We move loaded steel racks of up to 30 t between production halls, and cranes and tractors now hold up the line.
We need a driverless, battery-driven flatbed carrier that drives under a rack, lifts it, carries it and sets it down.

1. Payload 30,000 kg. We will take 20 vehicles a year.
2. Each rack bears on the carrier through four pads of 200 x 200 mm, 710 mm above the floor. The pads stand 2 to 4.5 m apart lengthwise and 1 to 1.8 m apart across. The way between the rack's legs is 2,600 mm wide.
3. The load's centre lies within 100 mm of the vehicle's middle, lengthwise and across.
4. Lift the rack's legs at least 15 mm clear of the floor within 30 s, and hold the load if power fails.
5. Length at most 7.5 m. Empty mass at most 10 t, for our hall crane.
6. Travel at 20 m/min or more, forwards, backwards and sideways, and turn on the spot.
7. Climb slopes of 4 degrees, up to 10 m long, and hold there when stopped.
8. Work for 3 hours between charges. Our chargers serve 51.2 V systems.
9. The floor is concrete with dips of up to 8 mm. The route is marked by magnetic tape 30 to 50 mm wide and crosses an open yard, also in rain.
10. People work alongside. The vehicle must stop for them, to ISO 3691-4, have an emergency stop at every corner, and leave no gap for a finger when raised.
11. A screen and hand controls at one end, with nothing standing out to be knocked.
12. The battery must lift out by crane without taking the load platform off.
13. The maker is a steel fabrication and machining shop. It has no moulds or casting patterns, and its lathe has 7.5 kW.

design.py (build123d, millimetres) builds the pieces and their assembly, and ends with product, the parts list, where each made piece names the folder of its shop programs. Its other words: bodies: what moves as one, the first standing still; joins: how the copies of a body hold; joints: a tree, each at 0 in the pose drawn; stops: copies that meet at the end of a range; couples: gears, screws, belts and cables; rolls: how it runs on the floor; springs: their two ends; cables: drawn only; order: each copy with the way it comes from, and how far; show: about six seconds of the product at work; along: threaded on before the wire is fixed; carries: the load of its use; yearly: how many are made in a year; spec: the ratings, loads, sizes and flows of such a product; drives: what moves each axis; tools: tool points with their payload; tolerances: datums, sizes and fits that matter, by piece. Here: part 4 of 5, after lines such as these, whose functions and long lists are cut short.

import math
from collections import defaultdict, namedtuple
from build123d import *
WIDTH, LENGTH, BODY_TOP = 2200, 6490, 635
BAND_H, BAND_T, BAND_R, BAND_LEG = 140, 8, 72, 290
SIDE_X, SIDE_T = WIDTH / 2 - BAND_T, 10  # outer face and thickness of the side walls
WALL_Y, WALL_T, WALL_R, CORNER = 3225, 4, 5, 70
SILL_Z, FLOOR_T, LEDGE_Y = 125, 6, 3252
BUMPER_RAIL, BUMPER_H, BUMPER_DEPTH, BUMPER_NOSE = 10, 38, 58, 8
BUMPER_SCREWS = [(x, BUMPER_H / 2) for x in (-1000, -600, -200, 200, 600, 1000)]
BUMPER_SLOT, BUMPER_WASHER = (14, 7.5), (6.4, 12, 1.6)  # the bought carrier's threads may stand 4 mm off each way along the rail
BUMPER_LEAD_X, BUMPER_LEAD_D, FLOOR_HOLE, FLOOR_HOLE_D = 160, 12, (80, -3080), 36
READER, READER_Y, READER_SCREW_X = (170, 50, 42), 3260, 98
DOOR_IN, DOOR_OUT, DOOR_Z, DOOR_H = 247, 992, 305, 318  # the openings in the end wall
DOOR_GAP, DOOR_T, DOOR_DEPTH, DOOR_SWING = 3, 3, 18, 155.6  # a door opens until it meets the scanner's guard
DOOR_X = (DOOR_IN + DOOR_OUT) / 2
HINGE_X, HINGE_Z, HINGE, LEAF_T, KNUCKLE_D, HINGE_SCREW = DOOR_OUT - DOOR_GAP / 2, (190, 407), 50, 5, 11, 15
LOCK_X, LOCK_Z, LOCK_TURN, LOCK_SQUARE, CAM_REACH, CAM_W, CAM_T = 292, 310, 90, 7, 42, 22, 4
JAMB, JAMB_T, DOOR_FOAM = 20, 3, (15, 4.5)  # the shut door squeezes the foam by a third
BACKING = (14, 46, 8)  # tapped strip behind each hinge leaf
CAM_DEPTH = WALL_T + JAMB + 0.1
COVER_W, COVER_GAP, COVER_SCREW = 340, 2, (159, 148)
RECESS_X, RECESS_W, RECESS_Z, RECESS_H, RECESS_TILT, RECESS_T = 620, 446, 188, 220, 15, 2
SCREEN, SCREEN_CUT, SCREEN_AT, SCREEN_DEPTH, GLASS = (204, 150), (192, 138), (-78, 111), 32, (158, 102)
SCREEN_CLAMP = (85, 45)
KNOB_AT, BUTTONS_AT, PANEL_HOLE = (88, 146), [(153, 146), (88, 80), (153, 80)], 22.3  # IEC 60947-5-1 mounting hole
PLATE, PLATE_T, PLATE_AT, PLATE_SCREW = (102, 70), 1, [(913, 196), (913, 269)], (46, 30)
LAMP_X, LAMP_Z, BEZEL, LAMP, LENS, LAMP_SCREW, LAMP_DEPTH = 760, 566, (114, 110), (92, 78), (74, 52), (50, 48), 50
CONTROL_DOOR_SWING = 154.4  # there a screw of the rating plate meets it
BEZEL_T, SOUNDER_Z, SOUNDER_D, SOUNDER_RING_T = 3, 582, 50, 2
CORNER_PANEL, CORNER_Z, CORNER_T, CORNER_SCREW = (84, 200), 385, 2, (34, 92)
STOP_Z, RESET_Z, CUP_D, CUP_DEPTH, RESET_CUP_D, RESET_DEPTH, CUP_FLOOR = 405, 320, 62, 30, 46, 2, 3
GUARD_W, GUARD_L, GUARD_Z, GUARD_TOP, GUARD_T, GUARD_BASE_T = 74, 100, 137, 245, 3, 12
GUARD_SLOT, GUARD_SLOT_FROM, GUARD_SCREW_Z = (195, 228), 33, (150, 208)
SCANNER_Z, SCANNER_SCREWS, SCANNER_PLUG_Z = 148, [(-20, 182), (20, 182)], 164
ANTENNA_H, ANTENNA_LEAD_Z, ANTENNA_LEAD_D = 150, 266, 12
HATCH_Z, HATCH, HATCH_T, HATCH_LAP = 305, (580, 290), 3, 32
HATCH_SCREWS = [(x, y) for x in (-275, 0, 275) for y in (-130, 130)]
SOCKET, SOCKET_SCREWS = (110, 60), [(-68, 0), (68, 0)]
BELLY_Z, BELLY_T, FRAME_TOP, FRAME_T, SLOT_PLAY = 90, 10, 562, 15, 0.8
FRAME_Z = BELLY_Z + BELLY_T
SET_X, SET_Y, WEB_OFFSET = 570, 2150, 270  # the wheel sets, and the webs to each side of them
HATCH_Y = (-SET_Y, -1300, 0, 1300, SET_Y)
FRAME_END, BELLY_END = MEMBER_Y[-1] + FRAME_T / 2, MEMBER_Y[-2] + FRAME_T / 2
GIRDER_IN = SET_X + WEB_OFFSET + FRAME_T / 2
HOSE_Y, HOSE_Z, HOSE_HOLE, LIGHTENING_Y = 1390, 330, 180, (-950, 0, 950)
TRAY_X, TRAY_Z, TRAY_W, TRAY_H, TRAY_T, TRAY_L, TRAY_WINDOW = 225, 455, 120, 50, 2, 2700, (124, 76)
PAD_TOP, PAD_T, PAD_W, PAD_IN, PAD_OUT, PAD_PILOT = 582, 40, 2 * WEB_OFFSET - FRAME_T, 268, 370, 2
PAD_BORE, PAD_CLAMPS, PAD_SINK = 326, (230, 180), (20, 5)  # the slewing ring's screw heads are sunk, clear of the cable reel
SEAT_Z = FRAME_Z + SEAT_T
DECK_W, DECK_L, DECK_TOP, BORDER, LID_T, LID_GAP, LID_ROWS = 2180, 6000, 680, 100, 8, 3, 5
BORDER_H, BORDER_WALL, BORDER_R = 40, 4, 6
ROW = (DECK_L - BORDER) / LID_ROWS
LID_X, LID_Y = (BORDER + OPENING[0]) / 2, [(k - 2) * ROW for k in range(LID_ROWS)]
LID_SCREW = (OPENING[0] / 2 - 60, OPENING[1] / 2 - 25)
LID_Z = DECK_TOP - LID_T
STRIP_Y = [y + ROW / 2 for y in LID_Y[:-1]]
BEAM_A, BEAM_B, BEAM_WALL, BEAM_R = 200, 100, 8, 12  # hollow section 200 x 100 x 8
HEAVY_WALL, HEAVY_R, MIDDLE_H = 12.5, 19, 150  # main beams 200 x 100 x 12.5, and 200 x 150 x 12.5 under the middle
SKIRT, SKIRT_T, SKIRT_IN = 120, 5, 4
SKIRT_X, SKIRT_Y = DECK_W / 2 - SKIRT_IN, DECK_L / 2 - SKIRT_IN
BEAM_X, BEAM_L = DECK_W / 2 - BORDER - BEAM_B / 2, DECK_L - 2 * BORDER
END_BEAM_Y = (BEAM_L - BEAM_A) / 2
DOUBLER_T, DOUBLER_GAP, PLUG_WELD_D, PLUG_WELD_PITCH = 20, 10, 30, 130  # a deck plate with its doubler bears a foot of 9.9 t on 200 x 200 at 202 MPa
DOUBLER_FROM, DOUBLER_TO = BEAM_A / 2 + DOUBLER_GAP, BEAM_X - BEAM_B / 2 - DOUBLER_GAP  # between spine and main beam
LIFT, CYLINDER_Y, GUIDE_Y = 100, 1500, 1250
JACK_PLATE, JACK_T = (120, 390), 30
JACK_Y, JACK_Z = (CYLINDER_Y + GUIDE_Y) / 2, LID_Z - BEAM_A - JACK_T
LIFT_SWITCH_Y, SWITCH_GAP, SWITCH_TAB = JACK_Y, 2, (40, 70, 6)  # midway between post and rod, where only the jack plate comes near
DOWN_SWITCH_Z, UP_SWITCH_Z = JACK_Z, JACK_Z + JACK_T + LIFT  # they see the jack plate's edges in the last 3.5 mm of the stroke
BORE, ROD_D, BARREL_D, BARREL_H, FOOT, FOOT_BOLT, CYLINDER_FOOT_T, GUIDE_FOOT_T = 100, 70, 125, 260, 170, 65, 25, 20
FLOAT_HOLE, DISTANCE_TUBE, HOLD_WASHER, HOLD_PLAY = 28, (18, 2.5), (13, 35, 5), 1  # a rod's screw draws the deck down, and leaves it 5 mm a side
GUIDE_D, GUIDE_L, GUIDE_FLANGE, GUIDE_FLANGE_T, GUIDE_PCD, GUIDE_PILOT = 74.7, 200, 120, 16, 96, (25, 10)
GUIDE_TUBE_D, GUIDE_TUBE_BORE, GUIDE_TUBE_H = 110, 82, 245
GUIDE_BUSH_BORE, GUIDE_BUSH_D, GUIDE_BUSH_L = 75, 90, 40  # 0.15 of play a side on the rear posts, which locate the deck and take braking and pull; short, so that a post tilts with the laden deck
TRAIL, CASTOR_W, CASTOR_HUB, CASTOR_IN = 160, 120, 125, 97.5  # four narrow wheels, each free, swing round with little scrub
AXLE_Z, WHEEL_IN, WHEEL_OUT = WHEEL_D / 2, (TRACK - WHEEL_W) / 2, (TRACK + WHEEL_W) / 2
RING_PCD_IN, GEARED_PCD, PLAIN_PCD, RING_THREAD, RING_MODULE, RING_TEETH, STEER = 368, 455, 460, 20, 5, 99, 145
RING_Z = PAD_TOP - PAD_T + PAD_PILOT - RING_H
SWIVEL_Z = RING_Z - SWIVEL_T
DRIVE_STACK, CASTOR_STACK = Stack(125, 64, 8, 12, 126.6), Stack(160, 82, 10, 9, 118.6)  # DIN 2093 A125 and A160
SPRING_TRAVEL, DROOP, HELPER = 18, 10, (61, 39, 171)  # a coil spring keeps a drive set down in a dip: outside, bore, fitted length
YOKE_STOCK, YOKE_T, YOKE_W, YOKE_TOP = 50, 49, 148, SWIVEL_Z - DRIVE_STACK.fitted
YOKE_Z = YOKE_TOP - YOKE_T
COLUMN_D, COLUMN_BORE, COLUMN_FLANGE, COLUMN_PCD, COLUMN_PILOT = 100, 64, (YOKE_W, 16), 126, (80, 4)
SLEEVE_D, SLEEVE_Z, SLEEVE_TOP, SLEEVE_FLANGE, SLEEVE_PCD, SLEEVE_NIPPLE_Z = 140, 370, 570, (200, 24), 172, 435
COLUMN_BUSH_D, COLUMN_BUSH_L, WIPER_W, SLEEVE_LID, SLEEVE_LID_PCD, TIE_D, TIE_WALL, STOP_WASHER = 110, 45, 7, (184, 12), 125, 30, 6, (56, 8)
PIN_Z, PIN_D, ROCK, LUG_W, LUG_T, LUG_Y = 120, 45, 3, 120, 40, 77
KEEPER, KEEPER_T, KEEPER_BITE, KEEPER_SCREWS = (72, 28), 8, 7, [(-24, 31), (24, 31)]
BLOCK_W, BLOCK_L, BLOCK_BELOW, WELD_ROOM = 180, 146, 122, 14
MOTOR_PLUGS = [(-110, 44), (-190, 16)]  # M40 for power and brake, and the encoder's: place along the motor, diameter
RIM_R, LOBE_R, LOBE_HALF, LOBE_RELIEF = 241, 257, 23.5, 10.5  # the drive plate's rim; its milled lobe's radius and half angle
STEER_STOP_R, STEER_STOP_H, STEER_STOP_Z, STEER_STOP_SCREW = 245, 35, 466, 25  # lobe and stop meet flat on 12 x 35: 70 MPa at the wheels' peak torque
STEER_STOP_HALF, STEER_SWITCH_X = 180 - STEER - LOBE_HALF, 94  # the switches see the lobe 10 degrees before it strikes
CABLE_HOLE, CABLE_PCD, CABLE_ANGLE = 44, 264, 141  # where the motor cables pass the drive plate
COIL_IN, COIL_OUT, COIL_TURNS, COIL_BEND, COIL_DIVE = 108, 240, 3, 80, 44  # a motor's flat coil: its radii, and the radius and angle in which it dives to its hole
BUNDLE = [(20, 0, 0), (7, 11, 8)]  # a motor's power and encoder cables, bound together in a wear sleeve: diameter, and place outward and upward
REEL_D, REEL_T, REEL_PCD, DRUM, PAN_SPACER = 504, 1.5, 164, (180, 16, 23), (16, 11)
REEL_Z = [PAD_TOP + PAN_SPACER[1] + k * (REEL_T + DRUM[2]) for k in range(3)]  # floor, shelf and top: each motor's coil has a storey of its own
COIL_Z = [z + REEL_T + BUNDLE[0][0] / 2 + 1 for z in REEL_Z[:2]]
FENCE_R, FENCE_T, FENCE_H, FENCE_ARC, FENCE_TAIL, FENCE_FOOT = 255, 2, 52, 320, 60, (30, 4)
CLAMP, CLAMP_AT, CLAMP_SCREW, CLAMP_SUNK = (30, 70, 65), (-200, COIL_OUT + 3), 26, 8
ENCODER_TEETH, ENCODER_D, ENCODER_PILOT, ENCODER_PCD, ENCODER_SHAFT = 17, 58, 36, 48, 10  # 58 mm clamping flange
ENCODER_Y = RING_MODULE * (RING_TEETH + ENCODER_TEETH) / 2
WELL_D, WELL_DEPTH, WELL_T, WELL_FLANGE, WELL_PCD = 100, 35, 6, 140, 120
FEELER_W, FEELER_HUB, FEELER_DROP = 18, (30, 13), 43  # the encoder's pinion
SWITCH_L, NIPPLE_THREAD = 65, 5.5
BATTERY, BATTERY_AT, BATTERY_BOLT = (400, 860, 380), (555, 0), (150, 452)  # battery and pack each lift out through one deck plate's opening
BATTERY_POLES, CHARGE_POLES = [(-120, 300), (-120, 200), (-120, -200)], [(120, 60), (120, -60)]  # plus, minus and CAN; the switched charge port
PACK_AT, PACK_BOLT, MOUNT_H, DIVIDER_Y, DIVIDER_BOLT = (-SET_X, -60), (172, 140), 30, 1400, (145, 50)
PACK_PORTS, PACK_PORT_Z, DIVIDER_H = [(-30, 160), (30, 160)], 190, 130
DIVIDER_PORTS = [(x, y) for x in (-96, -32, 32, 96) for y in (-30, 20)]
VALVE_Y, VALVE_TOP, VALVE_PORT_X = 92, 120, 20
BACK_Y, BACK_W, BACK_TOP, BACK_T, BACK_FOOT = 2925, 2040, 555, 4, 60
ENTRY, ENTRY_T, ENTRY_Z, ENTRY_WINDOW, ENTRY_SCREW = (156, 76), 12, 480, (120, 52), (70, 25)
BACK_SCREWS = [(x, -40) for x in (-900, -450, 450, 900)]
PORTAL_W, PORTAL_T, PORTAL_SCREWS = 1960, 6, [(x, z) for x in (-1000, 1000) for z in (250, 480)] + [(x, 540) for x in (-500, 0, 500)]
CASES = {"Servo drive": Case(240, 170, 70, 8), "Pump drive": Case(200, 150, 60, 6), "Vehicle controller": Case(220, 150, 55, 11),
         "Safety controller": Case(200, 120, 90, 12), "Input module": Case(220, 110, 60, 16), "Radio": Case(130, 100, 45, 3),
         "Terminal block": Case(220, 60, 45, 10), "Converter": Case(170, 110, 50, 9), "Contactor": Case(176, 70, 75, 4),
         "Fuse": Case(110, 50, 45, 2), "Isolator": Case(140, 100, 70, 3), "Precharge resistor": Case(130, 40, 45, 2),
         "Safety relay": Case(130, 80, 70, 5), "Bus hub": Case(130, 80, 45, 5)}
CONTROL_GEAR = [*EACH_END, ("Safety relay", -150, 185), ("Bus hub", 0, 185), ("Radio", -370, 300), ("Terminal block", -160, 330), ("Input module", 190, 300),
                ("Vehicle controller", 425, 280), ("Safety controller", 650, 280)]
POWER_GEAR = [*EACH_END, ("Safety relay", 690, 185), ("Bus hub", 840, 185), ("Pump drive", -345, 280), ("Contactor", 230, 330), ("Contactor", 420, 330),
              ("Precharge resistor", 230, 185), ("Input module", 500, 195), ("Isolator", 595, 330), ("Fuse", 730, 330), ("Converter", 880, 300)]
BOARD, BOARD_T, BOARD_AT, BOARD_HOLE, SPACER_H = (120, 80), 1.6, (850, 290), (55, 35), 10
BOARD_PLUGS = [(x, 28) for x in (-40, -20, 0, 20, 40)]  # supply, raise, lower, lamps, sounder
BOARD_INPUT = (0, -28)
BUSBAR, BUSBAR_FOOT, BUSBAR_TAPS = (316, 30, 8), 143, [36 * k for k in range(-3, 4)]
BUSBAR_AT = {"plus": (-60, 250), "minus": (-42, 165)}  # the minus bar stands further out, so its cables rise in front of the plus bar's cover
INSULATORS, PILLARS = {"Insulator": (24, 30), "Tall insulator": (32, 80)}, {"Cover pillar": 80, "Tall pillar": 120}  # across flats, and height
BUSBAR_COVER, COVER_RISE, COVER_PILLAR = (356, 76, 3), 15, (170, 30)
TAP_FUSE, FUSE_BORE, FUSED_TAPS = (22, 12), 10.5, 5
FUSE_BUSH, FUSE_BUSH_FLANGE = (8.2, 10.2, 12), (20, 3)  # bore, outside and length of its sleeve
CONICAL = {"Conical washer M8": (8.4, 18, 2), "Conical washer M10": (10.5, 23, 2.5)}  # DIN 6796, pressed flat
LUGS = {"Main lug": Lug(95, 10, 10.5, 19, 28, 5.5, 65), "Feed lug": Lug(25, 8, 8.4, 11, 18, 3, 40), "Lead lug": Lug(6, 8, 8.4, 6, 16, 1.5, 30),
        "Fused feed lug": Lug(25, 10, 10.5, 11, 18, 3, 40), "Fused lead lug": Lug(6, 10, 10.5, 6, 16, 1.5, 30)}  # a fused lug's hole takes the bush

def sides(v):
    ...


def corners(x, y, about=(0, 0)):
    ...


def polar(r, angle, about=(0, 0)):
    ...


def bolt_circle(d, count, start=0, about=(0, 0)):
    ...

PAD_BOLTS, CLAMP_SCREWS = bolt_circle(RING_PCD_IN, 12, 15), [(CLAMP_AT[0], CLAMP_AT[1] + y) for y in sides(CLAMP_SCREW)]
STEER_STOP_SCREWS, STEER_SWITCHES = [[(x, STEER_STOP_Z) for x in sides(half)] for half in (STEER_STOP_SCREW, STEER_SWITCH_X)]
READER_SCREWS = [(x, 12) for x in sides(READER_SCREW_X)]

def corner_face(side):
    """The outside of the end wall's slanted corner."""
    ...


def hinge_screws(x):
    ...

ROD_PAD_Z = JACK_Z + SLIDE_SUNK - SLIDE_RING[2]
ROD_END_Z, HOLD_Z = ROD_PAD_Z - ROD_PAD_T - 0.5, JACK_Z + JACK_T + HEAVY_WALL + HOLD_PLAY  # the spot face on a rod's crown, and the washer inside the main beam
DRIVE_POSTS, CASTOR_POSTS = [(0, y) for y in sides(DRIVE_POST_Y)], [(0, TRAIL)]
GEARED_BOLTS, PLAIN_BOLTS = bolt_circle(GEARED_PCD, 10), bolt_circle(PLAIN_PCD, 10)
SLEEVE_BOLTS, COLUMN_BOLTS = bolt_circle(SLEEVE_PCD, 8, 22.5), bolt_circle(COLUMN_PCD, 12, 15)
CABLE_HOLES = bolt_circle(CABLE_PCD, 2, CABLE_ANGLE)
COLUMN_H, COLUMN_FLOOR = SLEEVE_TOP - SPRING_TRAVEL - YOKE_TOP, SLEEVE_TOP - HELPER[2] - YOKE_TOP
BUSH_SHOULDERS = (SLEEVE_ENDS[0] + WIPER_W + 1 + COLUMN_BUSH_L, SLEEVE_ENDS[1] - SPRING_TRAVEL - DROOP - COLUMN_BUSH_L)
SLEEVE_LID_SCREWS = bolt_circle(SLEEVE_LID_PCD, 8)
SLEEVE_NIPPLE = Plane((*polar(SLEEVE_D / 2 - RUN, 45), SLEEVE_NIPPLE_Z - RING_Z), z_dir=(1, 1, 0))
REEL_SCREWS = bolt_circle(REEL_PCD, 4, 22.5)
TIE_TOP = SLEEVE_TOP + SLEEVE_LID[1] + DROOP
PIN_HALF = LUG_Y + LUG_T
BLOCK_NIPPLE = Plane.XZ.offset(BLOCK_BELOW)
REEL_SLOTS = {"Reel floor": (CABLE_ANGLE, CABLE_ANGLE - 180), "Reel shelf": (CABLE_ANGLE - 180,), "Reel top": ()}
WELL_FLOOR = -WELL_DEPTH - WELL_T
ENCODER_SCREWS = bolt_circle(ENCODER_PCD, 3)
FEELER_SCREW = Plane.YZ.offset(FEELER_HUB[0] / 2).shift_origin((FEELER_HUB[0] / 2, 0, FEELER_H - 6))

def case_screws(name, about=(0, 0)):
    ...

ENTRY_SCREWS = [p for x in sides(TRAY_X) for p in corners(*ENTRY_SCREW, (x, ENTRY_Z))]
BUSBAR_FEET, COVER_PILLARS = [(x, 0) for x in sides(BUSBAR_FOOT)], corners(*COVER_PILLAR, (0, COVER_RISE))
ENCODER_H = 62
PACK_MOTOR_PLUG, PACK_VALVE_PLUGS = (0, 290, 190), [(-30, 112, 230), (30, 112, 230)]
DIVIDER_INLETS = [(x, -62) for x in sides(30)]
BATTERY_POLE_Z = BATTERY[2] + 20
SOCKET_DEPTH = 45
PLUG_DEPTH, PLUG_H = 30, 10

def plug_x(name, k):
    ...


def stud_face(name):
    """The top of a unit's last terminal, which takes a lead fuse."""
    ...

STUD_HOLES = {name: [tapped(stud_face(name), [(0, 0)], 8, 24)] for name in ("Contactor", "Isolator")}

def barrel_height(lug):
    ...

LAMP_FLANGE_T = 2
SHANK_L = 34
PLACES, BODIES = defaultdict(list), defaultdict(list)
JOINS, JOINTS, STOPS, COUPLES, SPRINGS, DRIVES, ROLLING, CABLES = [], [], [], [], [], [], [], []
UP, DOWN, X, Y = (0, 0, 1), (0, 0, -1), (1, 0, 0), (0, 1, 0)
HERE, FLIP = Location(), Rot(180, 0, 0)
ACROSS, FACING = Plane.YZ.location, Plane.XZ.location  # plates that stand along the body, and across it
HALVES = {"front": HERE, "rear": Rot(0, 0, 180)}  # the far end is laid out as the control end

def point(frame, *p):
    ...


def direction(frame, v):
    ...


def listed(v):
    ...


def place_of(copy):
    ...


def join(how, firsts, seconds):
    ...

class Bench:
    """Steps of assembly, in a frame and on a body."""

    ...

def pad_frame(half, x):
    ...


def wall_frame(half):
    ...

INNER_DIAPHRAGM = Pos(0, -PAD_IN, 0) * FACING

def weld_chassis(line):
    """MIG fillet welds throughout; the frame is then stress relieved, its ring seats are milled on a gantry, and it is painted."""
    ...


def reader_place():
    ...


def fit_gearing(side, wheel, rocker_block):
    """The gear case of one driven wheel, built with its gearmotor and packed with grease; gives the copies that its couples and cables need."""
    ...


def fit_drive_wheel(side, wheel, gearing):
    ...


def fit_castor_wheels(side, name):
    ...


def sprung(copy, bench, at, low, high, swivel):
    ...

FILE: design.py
def fit_wheel_set(line, name, frame, driven):
    """Built on a bench, offered from below and bolted from above. A drive set steers by its wheels' difference in speed."""
    swivel, spring, rocker = f"{name} swivel", f"{name} suspension", f"{name} rocker"
    kind, posts, discs = ("Drive", DRIVE_POSTS, DRIVE_STACK) if driven else ("Castor", CASTOR_POSTS, CASTOR_STACK)
    whole = line.aside(frame)
    yoke = whole.at(body=spring)
    fork = yoke.at(Pos(0, 0 if driven else TRAIL, 0))
    plate = yoke.put(f"{kind} yoke", Pos(0, 0, YOKE_Z))
    fork.put("Yoke lug", *[turn * Pos(0, -LUG_Y, PIN_Z) * FACING for turn in HALVES.values()], way=DOWN, weld=plate)
    column = yoke.put("Column", Pos(0, 0, YOKE_TOP))
    yoke.screws("Screw M12x35", COLUMN_BOLTS, YOKE_TOP + COLUMN_FLANGE[1])  # these and all screws of a wheel set go in with threadlocker
    yoke.put("Spring post" if driven else "Castor post", *[Pos(x, y, YOKE_TOP) for x, y in posts], press=plate)
    across = Pos(0, 0, AXLE_Z) * ACROSS
    beam = fork.aside(across, rocker)
    rocker_block = beam.put("Axle block")
    beam.put("Axle" if driven else "Castor axle", travel=500, press=rocker_block)
    for side in sides(1):
        beam.put("Rocker bush", Pos(side * BLOCK_L / 2, PIN_Z - AXLE_Z, 0) * Rot(0, 90 * side, 0), press=rocker_block)
    beam.put("Grease nipple", BLOCK_NIPPLE.location)
    fork.fit(f"{name} axle", beam, DOWN, 250)
    pin = fork.at(Pos(0, 0, PIN_Z) * FACING)
    pin.put("Rocker pin", travel=320)
    pin.put("Keeper", Pos(0, 0, PIN_HALF), way=X)
    pin.screws("Screw M8x20", KEEPER_SCREWS, PIN_HALF + KEEPER_T)
    ends = {f"{name} wheel {k + 1}": fork.at(turn * across, rocker) for k, turn in enumerate(HALVES.values())}
    gearing = {wheel: fit_gearing(side, wheel, rocker_block) for wheel, side in ends.items() if driven}
    if not driven:
        fork.put("Stack seat", Pos(0, 0, YOKE_TOP), travel=200)
    for at in posts:
        stack, = yoke.put("Spring stack" if driven else "Castor stack", Pos(*at, SWIVEL_Z) * FLIP, way=UP, travel=250)
        sprung(stack, yoke, at, SWIVEL_Z - discs.fitted, SWIVEL_Z, swivel)
    guide = whole.aside(body=swivel)
    sleeve = guide.put("Sleeve", Pos(0, 0, RING_Z))
    for way, z in ((DOWN, BUSH_SHOULDERS[0] - COLUMN_BUSH_L), (UP, BUSH_SHOULDERS[1])):
        guide.put("Column bush", Pos(0, 0, RING_Z + z), way=way, press=sleeve)
    guide.put("Wiper", Pos(0, 0, SLEEVE_Z), way=DOWN, press=sleeve)
    head = whole.aside(body=swivel)
    disc = head.put(f"{kind} plate", Pos(0, 0, SWIVEL_Z))
    head.put("Post bush" if driven else "Castor post bush", *[Pos(x, y, SWIVEL_Z) for x, y in posts], way=DOWN, press=disc)
    if driven:
        head.put("Plate grommet", *[Pos(x, y, RING_Z) * FLIP for x, y in CABLE_HOLES], way=DOWN, snap=disc)
    head.fit(f"{name} guide", guide)
    head.screws("Screw M16x50", SLEEVE_BOLTS, RING_Z + SLEEVE_FLANGE[1])
    head.put("Grease nipple", Pos(0, 0, RING_Z) * SLEEVE_NIPPLE.location, travel=30)
    ring = head.unit({"Geared ring": None, "Geared ring inner": "chassis"} if driven else {"Plain ring": None, "Plain ring inner": "chassis"}, Pos(0, 0, RING_Z))
    head.screws("Screw M12x55", GEARED_BOLTS if driven else PLAIN_BOLTS, SWIVEL_Z, back=True)
    whole.fit(f"{name} head", head, UP, 250)
    floor, crown = YOKE_TOP + COLUMN_FLOOR, whole.at(Pos(0, 0, SLEEVE_TOP), swivel)
    yoke.put("Tie tube", Pos(0, 0, floor), travel=250)
    if driven:
        sprung(*yoke.put("Helper spring", Pos(0, 0, floor), travel=250), yoke, (0, 0), floor, SLEEVE_TOP, swivel)
    lid = crown.put("Sleeve lid")
    crown.screws("Screw M8x25", SLEEVE_LID_SCREWS, SLEEVE_LID[1])
    washer = yoke.put("Stop washer", Pos(0, 0, TIE_TOP) if driven else Pos(0, 0, TIE_TOP + STOP_WASHER[1]) * FLIP, way=UP)
    yoke.screws("Screw M16x220", [(0, 0)], TIE_TOP + STOP_WASHER[1])
    for wheel, side in ends.items():
        if driven:
            fit_drive_wheel(side, wheel, gearing[wheel])
        else:
            fit_castor_wheels(side, wheel)
    line.fit(f"{name} set", whole, DOWN, 700)
    bay = line.at(frame * Pos(0, 0, PAD_TOP))
    bay.screws("Screw M12x50", PAD_BOLTS, -PAD_SINK[1])
    found = fit_steering(line.at(frame), name, swivel, ring[0]) if driven else {}
    whole.joint(swivel, "hinge", "chassis", (0, 0, RING_Z), UP, driven and sides(STEER), [disc + found.get("stop", [])] * 2)
    # Below 0 a drive set follows a dip in the floor.
    yoke.joint(spring, "slide", swivel, (0, 0, YOKE_Z), UP, (-DROOP * driven, SPRING_TRAVEL), [washer + lid, column + lid])
    fork.joint(rocker, "hinge", spring, (0, 0, PIN_Z), Y, sides(ROCK), [rocker_block + plate] * 2, after={spring: SPRING_TRAVEL})
    return {"frame": frame, "motors": [g[-1][0] for g in gearing.values()], "swivel": swivel, "rocker": rocker, **found}


def fit_reel(bay, name, swivel):
    """The reel goes onto the set's lid, with a coil laid on its floor and on its shelf; fence and clamp go onto the wheel pad."""
    reel, pad = bay.at(body=swivel), bay.at(Pos(0, 0, PAD_TOP))
    reel.put("Pan spacer", *[Pos(x, y, PAD_TOP) for x, y in REEL_SCREWS])
    for (piece, slots), z in zip(REEL_SLOTS.items(), REEL_Z):
        disc = reel.put(piece, Pos(0, 0, z))
        if slots:
            reel.put("Slot grommet", *[Pos(0, 0, z) * Rot(0, 0, a) for a in slots], travel=30, snap=disc)
            reel.put("Cable drum", Pos(0, 0, z + REEL_T))
    reel.screws("Button screw M8x80", REEL_SCREWS, REEL_Z[-1] + REEL_T)
    pad.put("Pan spacer", *[Pos(x, y, 0) for x, y in corners(*PAD_CLAMPS)])
    fence = pad.aside(Pos(0, 0, PAN_SPACER[1]))
    strip = fence.put("Coil fence")
    fence.put("Fence foot", *[Pos(x, y, 0) * Rot(0, 0, math.degrees(math.atan2(y, x))) for x, y in corners(*PAD_CLAMPS)], weld=strip)
    pad.fit(f"{name} fence", fence)
    pad.screws("Screw M8x30", corners(*PAD_CLAMPS), PAN_SPACER[1] + FENCE_FOOT[1])
    pad.put("Cable clamp", Pos(*CLAMP_AT, 0))
    pad.screws("Screw M6x70", CLAMP_SCREWS, CLAMP[2] - CLAMP_SUNK)


def fit_steering(bay, name, swivel, ring):
    """What is fitted to a drive set once it is in the chassis: stop, limit switches, encoder and cable reel."""
    wall, pad, feeler = bay.at(INNER_DIAPHRAGM), bay.at(Pos(0, 0, PAD_TOP)), f"{name} encoder"
    stop = bay.put("Steering stop", Pos(0, -PAD_IN, STEER_STOP_Z - STEER_STOP_H / 2), path=[(0, 0, -50), (0, -200, 0), (0, 0, -450)])
    wall.screws("Screw M16x35", STEER_STOP_SCREWS, FRAME_T)
    reach = PAD_IN - math.sqrt(LOBE_R**2 - (STEER_SWITCH_X - 6) ** 2) - SWITCH_GAP
    switches = wall.put("Proximity switch", *[Pos(x, z, -reach) for x, z in STEER_SWITCHES], travel=60)
    wall.put("Switch nut", *[Pos(x, z, FRAME_T) for x, z in STEER_SWITCHES], travel=60)
    well = pad.aside(Pos(0, ENCODER_Y, 0))
    well.put("Encoder well")
    encoder, _ = well.unit({"Encoder": None, "Encoder shaft": feeler}, Pos(0, 0, -WELL_DEPTH))
    well.screws("Screw M4x12", ENCODER_SCREWS, WELL_FLOOR, back=True)
    teeth = well.at(Pos(0, 0, -WELL_DEPTH - FEELER_DROP) * Rot(0, 0, 90), feeler)
    pinion, = teeth.put("Encoder pinion", way=DOWN)
    teeth.at(FEELER_SCREW.location).screws("Set screw M5x10", [(0, 0)], -1)
    pad.fit(f"{name} encoder well", well)
    pad.screws("Button screw M6x16", bolt_circle(WELL_PCD, 3, 90, (0, ENCODER_Y)), WELL_T)  # low heads: the coil fence's tail passes over one
    well.joint(feeler, "hinge", "chassis", (0, 0, -WELL_DEPTH), UP)
    COUPLES.append({"follows": feeler, "drive": swivel, "ratio": -RING_TEETH / ENCODER_TEETH, "between": [pinion, ring]})
    fit_reel(bay, name, swivel)
    return {"stop": stop, "encoder": encoder, "switches": switches}


JACKS = [Pos(x, 0, 0) * turn for x in sides(BEAM_X) for turn in HALVES.values()]  # each looks toward its end along +y


def fit_hydraulics(line):
    for jack in JACKS:
        seat = line.at(jack * Pos(0, 0, SEAT_Z))
        cylinder = seat.unit({"Cylinder": None, "Cylinder rod": "lift"}, Pos(0, CYLINDER_Y, 0), travel=600)
        seat.screws("Screw M16x50", corners(FOOT_BOLT, FOOT_BOLT, (0, CYLINDER_Y)), CYLINDER_FOOT_T)
        guide = seat.aside(Pos(0, GUIDE_Y, 0))
        tube = guide.put("Guide tube", Pos(0, 0, GUIDE_FOOT_T))
        guide.put("Guide foot", way=DOWN, weld=tube)
        guide.put("Guide bush", Pos(0, 0, GUIDE_FOOT_T + GUIDE_TUBE_H - GUIDE_BUSH_L), press=tube)
        seat.fit(f"guide {len(PLACES['Guide tube'])}", guide, UP, 600)
        seat.put("Washer M16", *[Pos(x, y, GUIDE_FOOT_T) for x, y in corners(FOOT_BOLT, FOOT_BOLT, (0, GUIDE_Y))])
        seat.screws("Screw M16x50", corners(FOOT_BOLT, FOOT_BOLT, (0, GUIDE_Y)), GUIDE_FOOT_T + 3)
        line.at(jack, "lift").put("Rod pad", Pos(0, CYLINDER_Y, ROD_PAD_Z))
    line.joint("lift", "slide", "chassis", (0, 0, DECK_TOP), UP, (0, LIFT), [cylinder[::-1]] * 2)
    # Four cylinders of 100 bore at 10 L/min: load and deck ask 10.4 MPa, and 11.0 with the guides' friction; the 3 kW pump holds 12 at 80 %, and the relief opens at 14.
    # At each end of the stroke the divider's cartridges pass the oil of a cylinder that has arrived, until all four have; the pump runs on for 2 s after a deck switch has seen the end.
    DRIVES.append({"joint": "lift", "by": cylinder, "rated": 377000, "peak": 440000, "speed": 5, "brake": True})
    floor = line.at(Pos(0, 0, FRAME_Z))
    floor.put("Rubber mount", *[Pos(x, y, 0) for x, y in corners(*PACK_BOLT, PACK_AT)])
    floor.put("Power pack", Pos(*PACK_AT, MOUNT_H), travel=600)
    floor.screws("Screw M10x16", corners(*PACK_BOLT, PACK_AT), MOUNT_H + 6)
    floor.put("Flow divider", Pos(0, DIVIDER_Y, 0), travel=600)
    floor.screws("Screw M10x20", corners(*DIVIDER_BOLT, (0, DIVIDER_Y)), 10)
    web = line.at(Pos(GIRDER_IN, LIFT_SWITCH_Y, 0) * ACROSS)
    switches = web.put("Deck switch", *[Pos(0, z, BEAM_X - JACK_PLATE[0] / 2 - SWITCH_GAP - GIRDER_IN) * FLIP for z in (DOWN_SWITCH_Z, UP_SWITCH_Z)])
    web.put("Switch nut", Pos(0, DOWN_SWITCH_Z, -FRAME_T) * FLIP)
    web.put("Switch nut", Pos(0, UP_SWITCH_Z, SWITCH_TAB[2]), path=[(0, 0, 40), (0, 200, 0)])
    return switches


FROM_INSIDE = [(0, 0, -440), (0, 700, 0)]  # down behind the cabinet, and forward into it


def fit_door(face, end, side, guard):
    """A door with its lock and hinges; the right one at the front carries the controls."""
    name, controls = f"{end} {'left' if side < 0 else 'right'}", []
    door, lock = f"{name} door", f"{name} lock"
    leaf = face.aside(body=door)
    piece = "Left door" if side < 0 else "Control door" if end == "front" else "Right door"
    pan = leaf.put(piece, Pos(side * DOOR_X, DOOR_Z, WALL_T - DOOR_T))
    leaf.put("Hinge backing", *[Pos(side * (HINGE_X - HINGE_SCREW), z, WALL_T - DOOR_T - BACKING[2]) for z in HINGE_Z], way=DOWN, weld=pan)
    swing, first = DOOR_SWING, pan[0]
    if piece == "Control door":
        sill = Pos(RECESS_X, RECESS_Z, WALL_T - DOOR_T)
        slope = leaf.at(sill * Rot(-RECESS_TILT, 0, 0))
        panel = slope.put("Recess panel", Pos(0, 0, -RECESS_T), way=DOWN, weld=pan)
        leaf.put("Recess cheek", *[sill * Pos(x, 0, 0) * Rot(0, 90, 0) for x in (-RECESS_W / 2 - RECESS_T, RECESS_W / 2)], way=DOWN, weld=pan + panel)
        screen = slope.at(Pos(*SCREEN_AT, 0))
        controls += screen.unit({"Screen": None, "Screen gasket": None, "Screen glass": None})[:1]
        screen.put("Screen clamp", *[Pos(x, y, 0) * Rot(0, 0, 180 * (x < 0)) for x, y in corners(*SCREEN_CLAMP)], way=DOWN)
        screen.screws("Screw M4x12", corners(*SCREEN_CLAMP), -SCREEN_DEPTH - 3, back=True)
        controls += [slope.panel_device("Selector" if at == KNOB_AT else "Push button", Pos(*at, 0), RECESS_T) for at in (KNOB_AT, *BUTTONS_AT)]
        leaf.put("Rating plate", *[Pos(*at, WALL_T) for at in PLATE_AT])
        swing, first = CONTROL_DOOR_SWING, leaf.screws("Button screw M3x4", [p for at in PLATE_AT for p in corners(*PLATE_SCREW, at)], WALL_T + PLATE_T)[0]
    keyhole = Pos(side * LOCK_X, LOCK_Z, WALL_T)
    barrel = leaf.unit({"Lock barrel": None, "Lock plug": lock}, keyhole)
    leaf.put("Panel nut", keyhole * Pos(0, 0, -DOOR_T) * FLIP)
    foam, = face.put("Door foam", Pos(side * DOOR_X, DOOR_Z, JAMB_T - JAMB), glue=DOOR_FRAMES[end, side])
    face.fit(f"{door} leaf", leaf)
    for z in HINGE_Z:
        face.unit({"Fixed leaf": None, "Door leaf": door}, Pos(side * HINGE_X, z, WALL_T) * Rot(0, 0, 180 * (side < 0)))
    face.screws("Flush screw M5x16", hinge_screws(side * (HINGE_X + HINGE_SCREW)), WALL_T + LEAF_T)
    face.at(body=door).screws("Flush screw M5x16", hinge_screws(side * (HINGE_X - HINGE_SCREW)), WALL_T + LEAF_T)
    plug = face.at(keyhole * Pos(0, 0, -CAM_DEPTH - CAM_T), lock)
    plug.put("Lock cam", Rot(0, 0, 180 * (side > 0)), path=FROM_INSIDE)
    plug.put("Washer M4", FLIP, path=FROM_INSIDE)
    plug.screws("Screw M4x8", [(0, 0)], -0.8, back=True, path=FROM_INSIDE)
    face.joint(door, "hinge", "chassis", (side * HINGE_X, DOOR_Z, WALL_T + KNUCKLE_D / 2), (0, side, 0), (0, swing), [(*pan, foam), (first, guard)], after={lock: LOCK_TURN})
    plug.joint(lock, "hinge", door, (0, 0, 0), UP, (0, LOCK_TURN), [barrel[::-1]] * 2, holds_by=barrel)
    return controls, door

def fit_end(line, end, half):
    """Everything that an end shows; gives its electric parts."""
    face, band, found = line.at(wall_frame(half)), line.at(half * Pos(0, -LENGTH / 2, 0) * FACING), defaultdict(list)
    number = list(HALVES).index(end) + 1
    face.at(corner_face(1).location).put("Wall grommet", Pos(0, ANTENNA_LEAD_Z, -WALL_T), snap=[f"End wall-{number}"])
    line.at(half).put("Floor grommet", Pos(*FLOOR_HOLE, SILL_Z) * FLIP, snap=[f"Cabinet floor-{number}"])
    for side in sides(1):
        corner = face.at(corner_face(side).location)
        found["scanners"] += corner.unit({"Scanner": None, "Scanner window": None}, Pos(0, SCANNER_Z, GUARD_BASE_T))[:1]
        corner.screws("Screw M5x25", SCANNER_SCREWS, -WALL_T, back=True, path=FROM_INSIDE)
        roof, guard = Pos(0, GUARD_TOP - GUARD_T, GUARD_L / 2) * Rot(-90, 0, 0), corner.aside()
        hood = guard.put("Guard roof", roof)
        cheeks = guard.put("Guard cheek", *[Pos(GUARD_T / 2 + side * x, 0, 0) * Rot(0, -90, 0) for x in sides((GUARD_W - GUARD_T) / 2)], way=UP, weld=hood)
        guard.put("Guard front", Pos(0, (GUARD_Z + GUARD_SLOT[0]) / 2, GUARD_L - GUARD_T), weld=cheeks)
        corner.fit(f"scanner guard {len(PLACES['Guard roof'])}", guard)
        found["guards"].append(cheeks[0])
        for flank in sides(1):
            corner.at(Pos(0, 0, GUARD_BASE_T / 2) * Rot(0, 90 * flank, 0)).screws("Button screw M5x10", [(0, z) for z in GUARD_SCREW_Z], GUARD_W / 2)
        panel = corner.aside()
        sheet = panel.put("Corner panel", Pos(0, CORNER_Z, 0))
        panel.put("Stop cup", Pos(0, STOP_Z, 0), way=DOWN, weld=sheet)
        panel.put("Reset cup", Pos(0, RESET_Z, 0), way=DOWN, weld=sheet)
        found["stops"].append(panel.panel_device("Stop button", Pos(0, STOP_Z, -CUP_DEPTH), CUP_FLOOR))
        found["resets"].append(panel.panel_device("Push button", Pos(0, RESET_Z, -RESET_DEPTH), CUP_FLOOR))
        corner.fit(f"corner {len(PLACES['Corner panel'])}", panel)
        corner.screws("Button screw M4x6", corners(*CORNER_SCREW, (0, CORNER_Z)), CORNER_T)
        if end == "front" and side > 0:
            *found["antenna"], magnet = corner.unit({"Antenna": None, "Antenna magnet": None}, roof * Pos(0, 12, GUARD_T), UP)
            join("magnet", [magnet], hood)
        lamp = band.at(Pos(side * LAMP_X, LAMP_Z, 0))
        found["lamps"] += lamp.unit({"Lamp": None, "Lamp lens": None})[:1]
        lamp.put("Lamp bezel", Pos(0, 0, LAMP_FLANGE_T))
        lamp.screws("Button screw M5x12", corners(*LAMP_SCREW), LAMP_FLANGE_T + BEZEL_T)
    band.put("Sounder ring", Pos(0, SOUNDER_Z, 0))
    found["sounder"].append(band.panel_device("Sounder", Pos(0, SOUNDER_Z, SOUNDER_RING_T), SOUNDER_RING_T + BAND_T))
    for side, guard in zip(sides(1), found["guards"]):
        found["controls"], found["door"] = fit_door(face, end, side, guard)
    face.put("Centre cover", Pos(0, DOOR_Z, 0))
    face.screws("Button screw M4x8", corners(*COVER_SCREW, (0, DOOR_Z)), WALL_T)
    ledge = line.at(half * Pos(0, -LEDGE_Y, SILL_Z - BUMPER_H) * FACING)
    found["bumper"] = ledge.unit({"Bumper carrier": None, "Bumper": None})[:1]
    ledge.put("Washer M6", *[Pos(x, y, -BUMPER_RAIL) * FLIP for x, y in BUMPER_SCREWS], travel=40)
    ledge.screws("Screw M6x20", BUMPER_SCREWS, -BUMPER_RAIL - BUMPER_WASHER[2], back=True)
    found["reader"] = line.at(half).put("Tape reader", reader_place(), way=DOWN)
    line.at(half * reader_place()).screws("Screw M5x10", READER_SCREWS, -4, back=True)
    return found


def backplate_frame(half):
    return half * Pos(0, -BACK_Y, 0) * FACING


# What a terminal carries, from the live metal upward: its bolt, and the pieces that this clamps.
FUSED_FEED, FUSED_LEAD = [("Bolt M8x40", fuse, lug, "Fuse bush", "Conical washer M8") for fuse, lug in (("Terminal fuse", "Fused feed lug"), ("Lead fuse", "Fused lead lug"))]
FEED, LEAD, MAIN = ("Bolt M8x25", "Feed lug", "Conical washer M8"), ("Bolt M8x25", "Lead lug", "Conical washer M8"), ("Bolt M10x30", "Main lug", "Conical washer M10")
TERMINALS = {"plus": [*[FUSED_FEED] * FUSED_TAPS, FUSED_LEAD, MAIN], "minus": [*[FEED] * FUSED_TAPS, LEAD, MAIN]}
GRIP = {"Terminal fuse": TAP_FUSE[1], "Lead fuse": TAP_FUSE[1], "Fuse bush": FUSE_BUSH_FLANGE[1], **{name: t for name, (*_, t) in CONICAL.items()}, **{name: lug.t for name, lug in LUGS.items()}}


def pile(stud, pieces):
    """Lays the pieces on a terminal; gives its lug, and the height at which nut or bolt bears."""
    z, lugs = 0, []
    for piece in pieces:
        lugs += stud.put(piece, Pos(0, 0, z), travel=50) * (piece in LUGS)
        z += GRIP[piece]
    return lugs, z


def fit_busbar(seat, pole, insulator, pillar):
    """A bar with its studs, terminals and cover; gives its lugs."""
    seat.put(insulator, *[Pos(x, y, 0) for x, y in BUSBAR_FEET])
    seat.put("Lock nut M6", *[Pos(x, y, -BACK_T) * FLIP for x, y in BUSBAR_FEET])
    foot, taps, found = Pos(0, 0, INSULATORS[insulator][1]), list(zip(BUSBAR_TAPS, TERMINALS[pole])), []
    bar, face = seat.aside(foot), seat.at(foot * Pos(0, 0, BUSBAR[2]))
    bar.put("Busbar")
    for x, (bolt, *_) in taps:
        bar.screws(bolt, [(x, 0)], 0, back=True)
    seat.fit(f"{pole} bar", bar)
    face.screws("Screw M6x16", BUSBAR_FEET, 0)
    for x, (bolt, *pieces) in taps:
        lug, z = pile(face.at(Pos(x, 0, 0)), pieces)
        face.put(bolt.replace("Bolt", "Nut").partition("x")[0], Pos(x, 0, z), travel=50)
        found += lug
    seat.put(pillar, *[Pos(x, y, 0) for x, y in COVER_PILLARS])
    seat.put("Busbar cover", Pos(0, COVER_RISE, PILLARS[pillar]))
    seat.screws("Screw M4x8", COVER_PILLARS, PILLARS[pillar] + BUSBAR_COVER[2])
    return found


def fit_backplate(line, end, half):
    """Wired on the bench, lowered behind the cabinet and slid into it."""
    plate, found = line.aside(backplate_frame(half)), defaultdict(list)
    plate.put("Control plate" if end == "front" else "Power plate")
    for x, side in zip(sides(TRAY_X), ("left", "right")[::1 if end == "front" else -1]):
        plate.put(f"{end.title()} {side} entry", Pos(x, ENTRY_Z, 0), way=DOWN)
    plate.screws("Screw M4x16", ENTRY_SCREWS, -ENTRY_T, back=True)
    for name, x, z in CONTROL_GEAR if end == "front" else POWER_GEAR:
        found[name] += plate.put(name, Pos(x, z, BACK_T))
        plate.screws("Screw M4x8", case_screws(name, (x, z)), BACK_T + 4)
    if end == "front":
        plate.put("Spacer", *[Pos(x, z, BACK_T) for x, z in corners(*BOARD_HOLE, BOARD_AT)])
        plate.put("Output board", Pos(*BOARD_AT, BACK_T + SPACER_H))
        plate.screws("Screw M3x16", corners(*BOARD_HOLE, BOARD_AT), BACK_T + SPACER_H + BOARD_T)
    else:
        for (pole, at), insulator, pillar in zip(BUSBAR_AT.items(), INSULATORS, PILLARS):
            found[pole] = fit_busbar(plate.at(Pos(*at, BACK_T)), pole, insulator, pillar)
        for name in STUD_HOLES:
            stud = plate.at(plate.frame.inverse() * place_of(found[name][0]) * stud_face(name).location * Rot(0, 0, 180))
            found[f"{name} lug"], z = pile(stud, FUSED_LEAD[1:])
            stud.screws(FUSED_LEAD[0], [(0, 0)], z)
    line.at(half).fit(f"{end} backplate", plate, path=[(0, 140, 0), (0, 0, 700)])
    line.at(backplate_frame(half)).screws("Screw M6x10", PORTAL_SCREWS, 0, back=True, path=[(0, 0, -150), (0, 700, 0)])
    line.at(half).screws("Screw M6x10", [(x, -BACK_Y - z) for x, z in BACK_SCREWS], SILL_Z + BACK_T)
    return found


def fit_side_covers(line):
    for turn in HALVES.values():
        for y in HATCH_Y:
            hatch = line.at(turn * Pos(SIDE_X, y, HATCH_Z) * ACROSS)
            if y == 0 and turn is HERE:
                cover = hatch.aside()
                cover.put("Socket cover")
                cover.put("Charging socket", way=DOWN)
                cover.screws("Button screw M6x12", SOCKET_SCREWS, HATCH_T)
                hatch.fit("charging cover", cover)
            else:
                hatch.put("Side cover")
            hatch.screws("Button screw M6x12", HATCH_SCREWS, HATCH_T)


def fit_deck(line):
    """Welded in a jig and craned onto its guides, whose feet are then tightened through the side openings; battery and plates go in last."""
    deck, lengthwise, beam_z, middle_z = line.aside(body="lift"), Rot(0, 0, 90), LID_Z - BEAM_B / 2, LID_Z - MIDDLE_H / 2
    mains = deck.put("Main beam", *[turn * Pos(BEAM_X, 0, LID_Z - BEAM_A / 2) * lengthwise for turn in HALVES.values()])
    rows = [-END_BEAM_Y, *STRIP_Y, END_BEAM_Y]
    crosses = [deck.put(*("Middle cross beam", Pos(0, y, middle_z)) if abs(y) < ROW else ("Cross beam", Pos(0, y, beam_z)), weld=mains)[0] for y in rows]
    kinds = [("End spine beam", beam_z), ("Spine beam", beam_z), ("Middle spine beam", middle_z)]
    spine = [deck.put(piece, Pos(0, (rows[k] + rows[k + 1]) / 2, z) * lengthwise, weld=crosses[k:k + 2])[0] for k, (piece, z) in enumerate(kinds + kinds[1::-1])]
    border_z = DECK_TOP - BORDER_H / 2
    edges = [deck.put("Side border", turn * Pos((DECK_W - BORDER) / 2, 0, border_z) * Rot(0, 0, -90), weld=[main])[0] for turn, main in zip(HALVES.values(), mains)]
    skirt_z = DECK_TOP - BORDER_H - SKIRT / 2
    skirts = [deck.put("Side skirt", turn * Pos(SKIRT_X - SKIRT_T / 2, 0, skirt_z) * lengthwise, way=DOWN, weld=[edge])[0] for turn, edge in zip(HALVES.values(), edges)]
    for turn, cross in zip(HALVES.values(), (crosses[-1], crosses[0])):
        border = deck.put("End border", turn * Pos(0, (DECK_L - BORDER) / 2, border_z), weld=[cross, *edges])
        deck.put("End skirt", turn * Pos(0, SKIRT_Y - SKIRT_T / 2, skirt_z), way=DOWN, weld=border + skirts)
    centre = deck.put("Centre strip", Pos(0, 0, LID_Z + LID_T / 2) * lengthwise, weld=spine)
    for y, cross in zip(STRIP_Y, crosses[1:]):
        deck.put("Cross strip", *[Pos(x, y, LID_Z + LID_T / 2) for x in sides(LID_X)], weld=[cross, *centre])
    plates = [deck.at(jack).put("Jack plate", Pos(0, JACK_Y, JACK_Z), way=DOWN, weld=[mains[jack.position.X < 0]]) for jack in JACKS]
    for jack, plate in zip(JACKS, plates):
        deck.at(jack).put("Slide ring", Pos(0, CYLINDER_Y, ROD_PAD_Z), way=DOWN, glue=plate)
        post = Pos(0, GUIDE_Y, JACK_Z)
        deck.at(jack).put("Deck post" if (jack * post).position.Y > 0 else "Floating post", post, way=DOWN)
        deck.at(jack).screws("Screw M12x40", bolt_circle(GUIDE_PCD, 4, 45, (0, GUIDE_Y)), JACK_Z - GUIDE_FLANGE_T, back=True)
    line.fit("deck frame", deck, UP, 600)
    lift = line.at(body="lift")
    for piece, z in (("Distance tube", ROD_END_Z), ("Hold washer", HOLD_Z), ("Screw M12x80", HOLD_Z + HOLD_WASHER[2])):  # the screw with threadlocker
        lift.put(piece, *[jack * Pos(0, CYLINDER_Y, z) for jack in JACKS], travel=300)
    line.put("Battery", Pos(*BATTERY_AT, FRAME_Z), travel=700)
    line.screws("Screw M10x20", corners(*BATTERY_BOLT, BATTERY_AT), FRAME_Z + 10)
    for y, near, far in zip(LID_Y, rows, rows[1:]):
        for side in sides(1):
            panel, piece = lift.aside(), "Doubler" if far - near == ROW else "End doubler"
            lid = panel.put("Deck plate", Pos(side * LID_X, y, LID_Z))
            panel.put(piece, Pos(side * (DOUBLER_FROM + DOUBLER_TO) / 2, (near + far) / 2, LID_Z - DOUBLER_T), way=DOWN, weld=lid)
            lift.fit(f"deck panel {len(PLACES['Deck plate'])}", panel)
    lift.screws("Flush screw M8x16", [p for y in LID_Y for x in sides(LID_X) for p in corners(*LID_SCREW, (x, y))], DECK_TOP)


LINE = Bench()
DOOR_FRAMES = weld_chassis(LINE)
SETS = {end: fit_wheel_set(LINE, f"{end} drive", pad_frame(half, -SET_X), True) for end, half in HALVES.items()}
for end, half in HALVES.items():
    fit_wheel_set(LINE, f"{end} castor", Pos(pad_frame(half, SET_X).position), False)
LIFT_SWITCHES = fit_hydraulics(LINE)
ENDS = {end: fit_end(LINE, end, half) for end, half in HALVES.items()}
GEAR = {end: fit_backplate(LINE, end, half) for end, half in HALVES.items()}
fit_deck(LINE)
fit_side_covers(LINE)


# ================================================================ cables and hoses
# 51.2 V, 300 A (600 A for short times) on 95 mm2, from the battery: fuse, isolator, two contactors in series, busbars.
#   The first contactor closes and charges the drives' capacitors (30 mF in all) through 10 ohm, with 5 A at most. Their electronics live on 24 V and draw nothing here,
#   so the bus is at 95 % in 0.9 s; the drives report that over CAN, and only then does the second contactor bridge the resistor. After 3 s without it the first opens again.
#   The charging socket has its own switched port on the battery.
#   Each thin lead (the converter's, and both of the resistor's) has a 20 A fuse on the terminal that it leaves. A bush insulates every fused lug from its bolt.
#   Four servo drives, 75 A each on 25 mm2 behind a 125 A fuse: each feeds one motor and its brake by one cable of 16 mm2, and reads its encoder by another.
#   Pump drive, 75 A, likewise fused: pump motor.
# 24 V, 20 A (14 A drawn), from the converter behind the isolator: the rear module, relay and hub, the logic of the three rear drives, and the terminal block.
#   Terminal block: both controllers, the front module, relay and hub, the logic of the two front drives, radio and output board. Drives and encoders stay awake through a stop.
#   Output board: raise valve, lower valve, front lamps and sounder. Rear input module: rear lamps and sounder.
#   Safety controller: front stop buttons, scanners and bumper, the rear ones through the rear module. It has an output for each contactor coil and for each end's safety relay.
#   A relay feeds its drives' safe-torque-off inputs and their brakes' 24 V, and at the rear the pump drive's enable: a stop takes the torque away, closes the brakes and drops both contactors.
#   Input modules: reset and panel buttons, lift and steering switches.
#   CAN: drives, battery, modules, and a hub at each end that powers and links its steering encoder and tape reader. Ethernet: screen, radio.
# A cable of several cores is drawn as one; plugs, the lugs on the units' own terminals, ties and hose elbows are left out
RED, BLACK, ORANGE, GREY, GREEN = "red rubber", "black rubber", "orange rubber", "grey rubber", "green rubber"
RIGHT, LEFT = TRAY_X, -TRAY_X  # the two trays
TAKEN, LANES, RUN_DEPTH, LINK_Z, ROW_W, ROW_H, LANE_GAP = defaultdict(int), defaultdict(list), 115, 425, TRAY_W - 10, 23, 2
UPPER_ROW_Z, RISE_Z = 290, 370


def cable(d, finish, *route, bend=None):
    """A cable round the corners of its route; a corner is a point on the chassis, or (body, point)."""
    route = [p if isinstance(p, tuple) else ("chassis", p) for p in route]
    legs = [b[1] - a[1] for a, b in zip(route, route[1:])]
    through = [[route[0][0], listed(route[0][1]), listed(legs[0].normalized())]]
    for (body, p), before, after in zip(route[1:], legs, legs[1:]):
        r = min(bend or 5 * d, 0.48 * before.length, 0.48 * after.length)
        through += [[body, listed(p + leg.normalized() * way * r), listed(leg.normalized())] for leg, way in ((before, -1), (after, 1))]
    CABLES.append({"d": d, "finish": finish, "through": through + [[route[-1][0], listed(route[-1][1]), listed(legs[-1].normalized())]]})


def socket(copy):
    """The way out of a unit's next free socket; from the lower row it runs forward, past the upper one."""
    name = copy.rpartition("-")[0]
    TAKEN[copy] += 1
    x, y = plug_x(name, TAKEN[copy] - 1), CASES[name].h / 2 + PLUG_H
    way = [point(place_of(copy), x, y, PLUG_DEPTH), point(place_of(copy), x, y + 15, RUN_DEPTH - BACK_T - 5)]
    return way if way[0].Z < UPPER_ROW_Z else way[:1]


def from_lug(copy):
    """The way out of a lug's barrel: from a busbar up past the covers, from a unit's terminal forward."""
    lug, place = LUGS[copy.rpartition("-")[0]], place_of(copy)
    end = point(place, 0, lug.length, barrel_height(lug))
    return [end, end + direction(place, Y) * max(RISE_Z - end.Z, 40)]


def before_plate(p, z, x=None):
    """The point in front of the backplate, at height z, where a cable from p turns."""
    return Vector(p.X if x is None else x, math.copysign(BACK_Y + RUN_DEPTH, p.Y), z)


def lane(tray, d, ends):
    """The next free place in a tray's section, at one end of the vehicle or at both."""
    taken = max(TAKEN[end, tray] for end in ends)
    if taken % ROW_W + d + LANE_GAP > ROW_W:
        taken += ROW_W - taken % ROW_W
    row, used = divmod(taken, ROW_W)
    x, z = tray - ROW_W / 2 + used + d / 2, TRAY_Z + TRAY_T + ROW_H * (row + 0.5)
    for end in ends:
        TAKEN[end, tray] = taken + d + LANE_GAP
        LANES[end, tray].append((x, z, d))
    return x, z


def to_tray(start, x, z):
    return [*start, before_plate(start[-1], z), before_plate(start[-1], z, x)]


def link(d, finish, a, b):
    cable(d, finish, *a, before_plate(a[-1], LINK_Z), before_plate(b[-1], LINK_Z), *b[::-1])


def trunk(d, finish, tray, a, b):
    x, z = lane(tray, d, HALVES)
    cable(d, finish, *to_tray(a, x, z), *to_tray(b, x, z)[::-1])


def branch(d, finish, tray, start, y, height, *rest, bend=None):
    """From a backplate along a tray to y, out of it to that height, and on."""
    x, z = lane(tray, d, ["front" if start[0].Y < 0 else "rear"])
    cable(d, finish, *to_tray(start, x, z), Vector(x, y + math.copysign(110, start[0].Y - y), z), Vector(x, y, height), *rest, bend=bend)


def behind(copy, *at):
    """The way into a device's plug, from behind."""
    return [point(place_of(copy), at[0], at[1], at[2] - 45), point(place_of(copy), *at)]


def lead(d, start, *rest):
    first, last = rest[0][1] if isinstance(rest[0], tuple) else rest[0], start[-1]
    cable(d, BLACK, *start, before_plate(last, LINK_Z + 20), before_plate(last, LINK_Z + 20, max(-930, min(930, first.X))) + Vector(0, math.copysign(25, last.Y), 0), *rest)


def coil(its, layer, out, up):
    """From the clamp clockwise inward, then down through the reel's slots and the drive plate. The lower coil's 3.0 m and the upper one's 3.5 m
    take up the steering's 145 degrees each way, and neither pull tight on their drums nor jam against the fence."""
    hole, z = CABLE_ANGLE - 180 * layer, COIL_Z[layer]
    sweep = 90 - hole - COIL_DIVE + 360 * COIL_TURNS
    steps = round(sweep / 30)
    bulge, wave = 1 / math.cos(math.radians(15)), 0.07  # a corner lies outside its bend; the first and last turns lie further from their neighbours
    turns = [(*polar((COIL_OUT + out - (COIL_OUT - COIL_IN) * (u + wave * math.sin(math.tau * u))) * bulge, 90 - sweep * u), z + up) for u in ((k + 0.5) / steps for k in range(steps))]
    dive = [(*polar(COIL_IN + out + 2, hole + COIL_DIVE - math.degrees(run / COIL_IN)), z - COIL_BEND + rise) for run, rise in (polar((COIL_BEND + up) * bulge, a) for a in (75, 45, 15))]
    riser = polar(up - 3, hole - 90, polar(CABLE_PCD / 2 + out - 4, hole))
    fixed, turning = [(CLAMP_AT[0] / 2, COIL_OUT + out, z + up), *turns[:-4]], [*turns[-4:], *dive, (*riser, RING_Z + 15), (*riser, SWIVEL_Z - 63)]
    return [*[point(its["frame"], *p) for p in fixed], *[(its["swivel"], point(its["frame"], *p)) for p in turning]]


def wire_vehicle():
    front, rear = GEAR["front"], GEAR["rear"]
    (brain,), (safety,), (block24,), (converter,) = front["Vehicle controller"], front["Safety controller"], front["Terminal block"], rear["Converter"]
    (fuse,), (isolator,), (precharge,), (pump,), contactors = rear["Fuse"], rear["Isolator"], rear["Precharge resistor"], rear["Pump drive"], rear["Contactor"]
    modules, relays, hubs = [{end: gear[name][0] for end, gear in GEAR.items()} for name in ("Input module", "Safety relay", "Bus hub")]
    plus, minus = [[from_lug(lug) for lug in rear[pole]] for pole in BUSBAR_AT]
    poles, charge = [[point(PLACES["Battery"][0], x, y, BATTERY_POLE_Z) for x, y in spots] for spots in (BATTERY_POLES, CHARGE_POLES)]
    board = [[point(PLACES["Output board"][0], x, y, BOARD_T + 6)] for x, y in (*BOARD_PLUGS, BOARD_INPUT)]
    high = FRAME_TOP + 68

    for finish, pole, x in ((RED, charge[0], 24), (BLACK, charge[1], -24)):
        start = point(PLACES["Charging socket"][0], x, 0, -SOCKET_DEPTH)
        riser = GIRDER_IN - 55
        cable(14, finish, start, Vector(riser, x, HATCH_Z), Vector(riser, pole.Y, high), Vector(pole.X, pole.Y, high), pole)
    from_battery = socket(fuse)
    for a, b in ((fuse, isolator), (isolator, contactors[1]), (contactors[1], contactors[0])):
        link(19, RED, socket(a), socket(b))
    link(19, RED, socket(contactors[0]), plus[-1])
    link(4, RED, from_lug(*rear["Contactor lug"]), socket(precharge))
    link(4, RED, plus[FUSED_TAPS], socket(precharge))
    link(5, RED, from_lug(*rear["Isolator lug"]), socket(converter))
    link(5, BLACK, minus[FUSED_TAPS], socket(converter))
    for finish, bar in ((RED, plus), (BLACK, minus)):
        for tap, drive in zip(bar, (*rear["Servo drive"], pump)):
            link(11, finish, tap, socket(drive))
        for tap, drive in zip(bar[3:], front["Servo drive"]):
            trunk(11, finish, LEFT, tap, socket(drive))
    trunk(8, GREY, RIGHT, socket(converter), socket(block24))
    for unit in (brain, safety, modules["front"], relays["front"], hubs["front"], *front["Radio"], *front["Servo drive"]):
        link(5, GREY, socket(block24), socket(unit))
    link(6, GREY, socket(block24), board[0])
    link(6, GREY, socket(brain), board[-1])
    for unit in (modules["rear"], relays["rear"], hubs["rear"], *rear["Servo drive"], pump):
        link(5, GREY, socket(converter), socket(unit))
    for a, b in ((brain, safety), (brain, modules["front"]), (brain, hubs["front"]), (brain, *front["Radio"]), (brain, front["Servo drive"][1]), front["Servo drive"], rear["Servo drive"], (rear["Servo drive"][1], pump)):
        link(5, GREEN, socket(a), socket(b))
    for tray, a, b in ((LEFT, front["Servo drive"][0], rear["Servo drive"][0]), (RIGHT, safety, modules["rear"]), (LEFT, *hubs.values())):
        trunk(6, GREEN, tray, socket(a), socket(b))
    for unit in (*contactors, relays["rear"]):
        trunk(5, GREY, RIGHT, socket(safety), socket(unit))
    link(5, GREY, socket(safety), socket(relays["front"]))
    for end, gear in GEAR.items():
        for drive in gear["Servo drive"] + gear["Pump drive"]:
            link(6, GREY, socket(relays[end]), socket(drive))

    for d, finish, start, pole in ((19, RED, from_battery, poles[0]), (19, BLACK, minus[-1], poles[1]), (6, GREEN, socket(brain), poles[2])):
        branch(d, finish, RIGHT, start, pole.Y, high, Vector(pole.X, pole.Y, high), pole)
    pack = PLACES["Power pack"][0]
    for d, finish, start, at in ((20, ORANGE, socket(pump), PACK_MOTOR_PLUG), (5, GREY, board[1], PACK_VALVE_PLUGS[0]), (5, GREY, board[2], PACK_VALVE_PLUGS[1])):
        plug = point(pack, *at)
        branch(d, finish, LEFT, start, plug.Y, high, Vector(plug.X, plug.Y, high), plug)
    for switch in LIFT_SWITCHES:
        plug = point(place_of(switch), 0, 0, SWITCH_L)
        branch(5, GREY, RIGHT, socket(modules["rear"]), plug.Y, 600, Vector(SET_X, plug.Y, 600), plug - Vector(80, 0, 0), plug)

    for end, half in HALVES.items():
        its, found, module, hub, tray = SETS[end], ENDS[end], modules[end], hubs[end], LEFT if end == "front" else RIGHT
        for layer, (motor, drive) in enumerate(zip(its["motors"], GEAR[end]["Servo drive"])):
            for (along, _), (d, out, up), finish in zip(MOTOR_PLUGS, BUNDLE, (ORANGE, GREEN)):
                turns = coil(its, layer, out, up)
                plug = point(place_of(motor), 0, 85, along)
                branch(d, finish, tray, socket(drive), turns[0].Y, turns[0].Z, *turns, (its["rocker"], plug + Vector(0, 0, 125)), (its["rocker"], plug), bend=60)
        plug = point(place_of(its["encoder"]), 0, 0, ENCODER_H)
        branch(5, GREEN, tray, socket(hub), plug.Y, high + 10, Vector(plug.X, plug.Y, high + 10), plug)
        for switch in its["switches"]:
            plug = point(place_of(switch), 0, 0, SWITCH_L)
            y = math.copysign(BELLY_END + 20, plug.Y)
            branch(5, GREY, tray, socket(module), y, 600, Vector(plug.X, y, 600), Vector(plug.X, y, plug.Z), plug)
        guard = safety if end == "front" else module
        for scanner, stop, reset, lamp in zip(found["scanners"], found["stops"], found["resets"], found["lamps"]):
            lead(6, socket(guard), *behind(scanner, 0, SCANNER_PLUG_Z - SCANNER_Z, -12))
            lead(5, socket(guard), *behind(stop, 0, 0, -SHANK_L))
            lead(5, socket(module), *behind(reset, 0, 0, -SHANK_L))
            lead(5, board[3] if end == "front" else socket(module), *behind(lamp, 0, 0, -LAMP_DEPTH))
        horn = board[4] if end == "front" else socket(module)
        for x in sides(2.5):  # plus and minus
            lead(3, [p + Vector(x, 0, 0) for p in horn], *behind(*found["sounder"], x, 0, -SHANK_L))
        for start, x, last in ((socket(guard), 6, behind(*found["bumper"], BUMPER_LEAD_X, BUMPER_H / 2, 0)),
                               (socket(hub), -6, [point(place_of(*found["reader"]), 60, READER[1] / 2, -READER[2] / 2)])):
            lead(5, start, *[point(half, FLOOR_HOLE[0] + x, FLOOR_HOLE[1], z) for z in (250, last[-1].Z)], *last)
        for k, control in enumerate(found["controls"]):  # each loops at the door's hinges
            loop = [point(half, 900, -3090, 330 - 8 * k), point(half, 950, -3150, 250 - 8 * k), (found["door"], point(half, 870, -3130, 240 - 8 * k))]
            lead(5, socket(module if k else brain), *loop, *[(found["door"], p) for p in behind(control, 0, 0, -SHANK_L if k else -SCREEN_DEPTH)])
        for antenna in found["antenna"]:
            corner = wall_frame(half) * corner_face(1).location
            lead(3, socket(*front["Radio"]), point(corner, 0, ANTENNA_LEAD_Z, -60), point(corner, 0, ANTENNA_LEAD_Z - 1, 29))


def lay_hoses():
    """G3/8 hoses: pack to divider, and a pair from the divider to each cylinder."""
    pack, divider = PLACES["Power pack"][0], PLACES["Flow divider"][0]
    for port, inlet, y in zip(PACK_PORTS, DIVIDER_INLETS, (LIGHTENING_Y[-1] + 25, LIGHTENING_Y[-1] - 25)):
        a, b, z = point(pack, *port, PACK_PORT_Z), point(divider, *inlet, DIVIDER_H), HOSE_Z + 70
        cable(17, BLACK, a, Vector(a.X, a.Y, z), Vector(a.X, y, z), Vector(b.X, y, z), Vector(b.X, b.Y, z), b)
    for cylinder in PLACES["Cylinder"]:
        side, far = math.copysign(1, cylinder.position.X), cylinder.position.Y < 0
        ports = sorted((p for p in DIVIDER_PORTS if p[0] * side > 0), key=lambda p: abs(p[0]))[2 * far:2 * far + 2]
        valves = sorted((point(cylinder, x, -VALVE_Y, VALVE_TOP) for x in sides(VALVE_PORT_X)), key=lambda p: abs(p.X))
        for port, b, rise in zip(ports, valves, (5, 35) if far else (58, 76)):
            a, z = point(divider, *port, DIVIDER_H), HOSE_Z + rise
            run = [Vector(side * 60, DIVIDER_Y - 200, z), Vector(side * 60, b.Y, z)] if far else []
            cable(17, BLACK, a, Vector(a.X, a.Y, z), *run, Vector(b.X, b.Y, z), b)


wire_vehicle()
lay_hoses()

# ================================================================ what each piece is
S235, S355, C45, ALLOY, BRONZE = "mild steel S235", "structural steel S355", "steel C45", "alloy steel 42CrMo4", "phosphor bronze"
PAINT, DARK, BRIGHT, ZINC = "#f57c0c paint", "#26282b paint", "steel", "zinc steel"
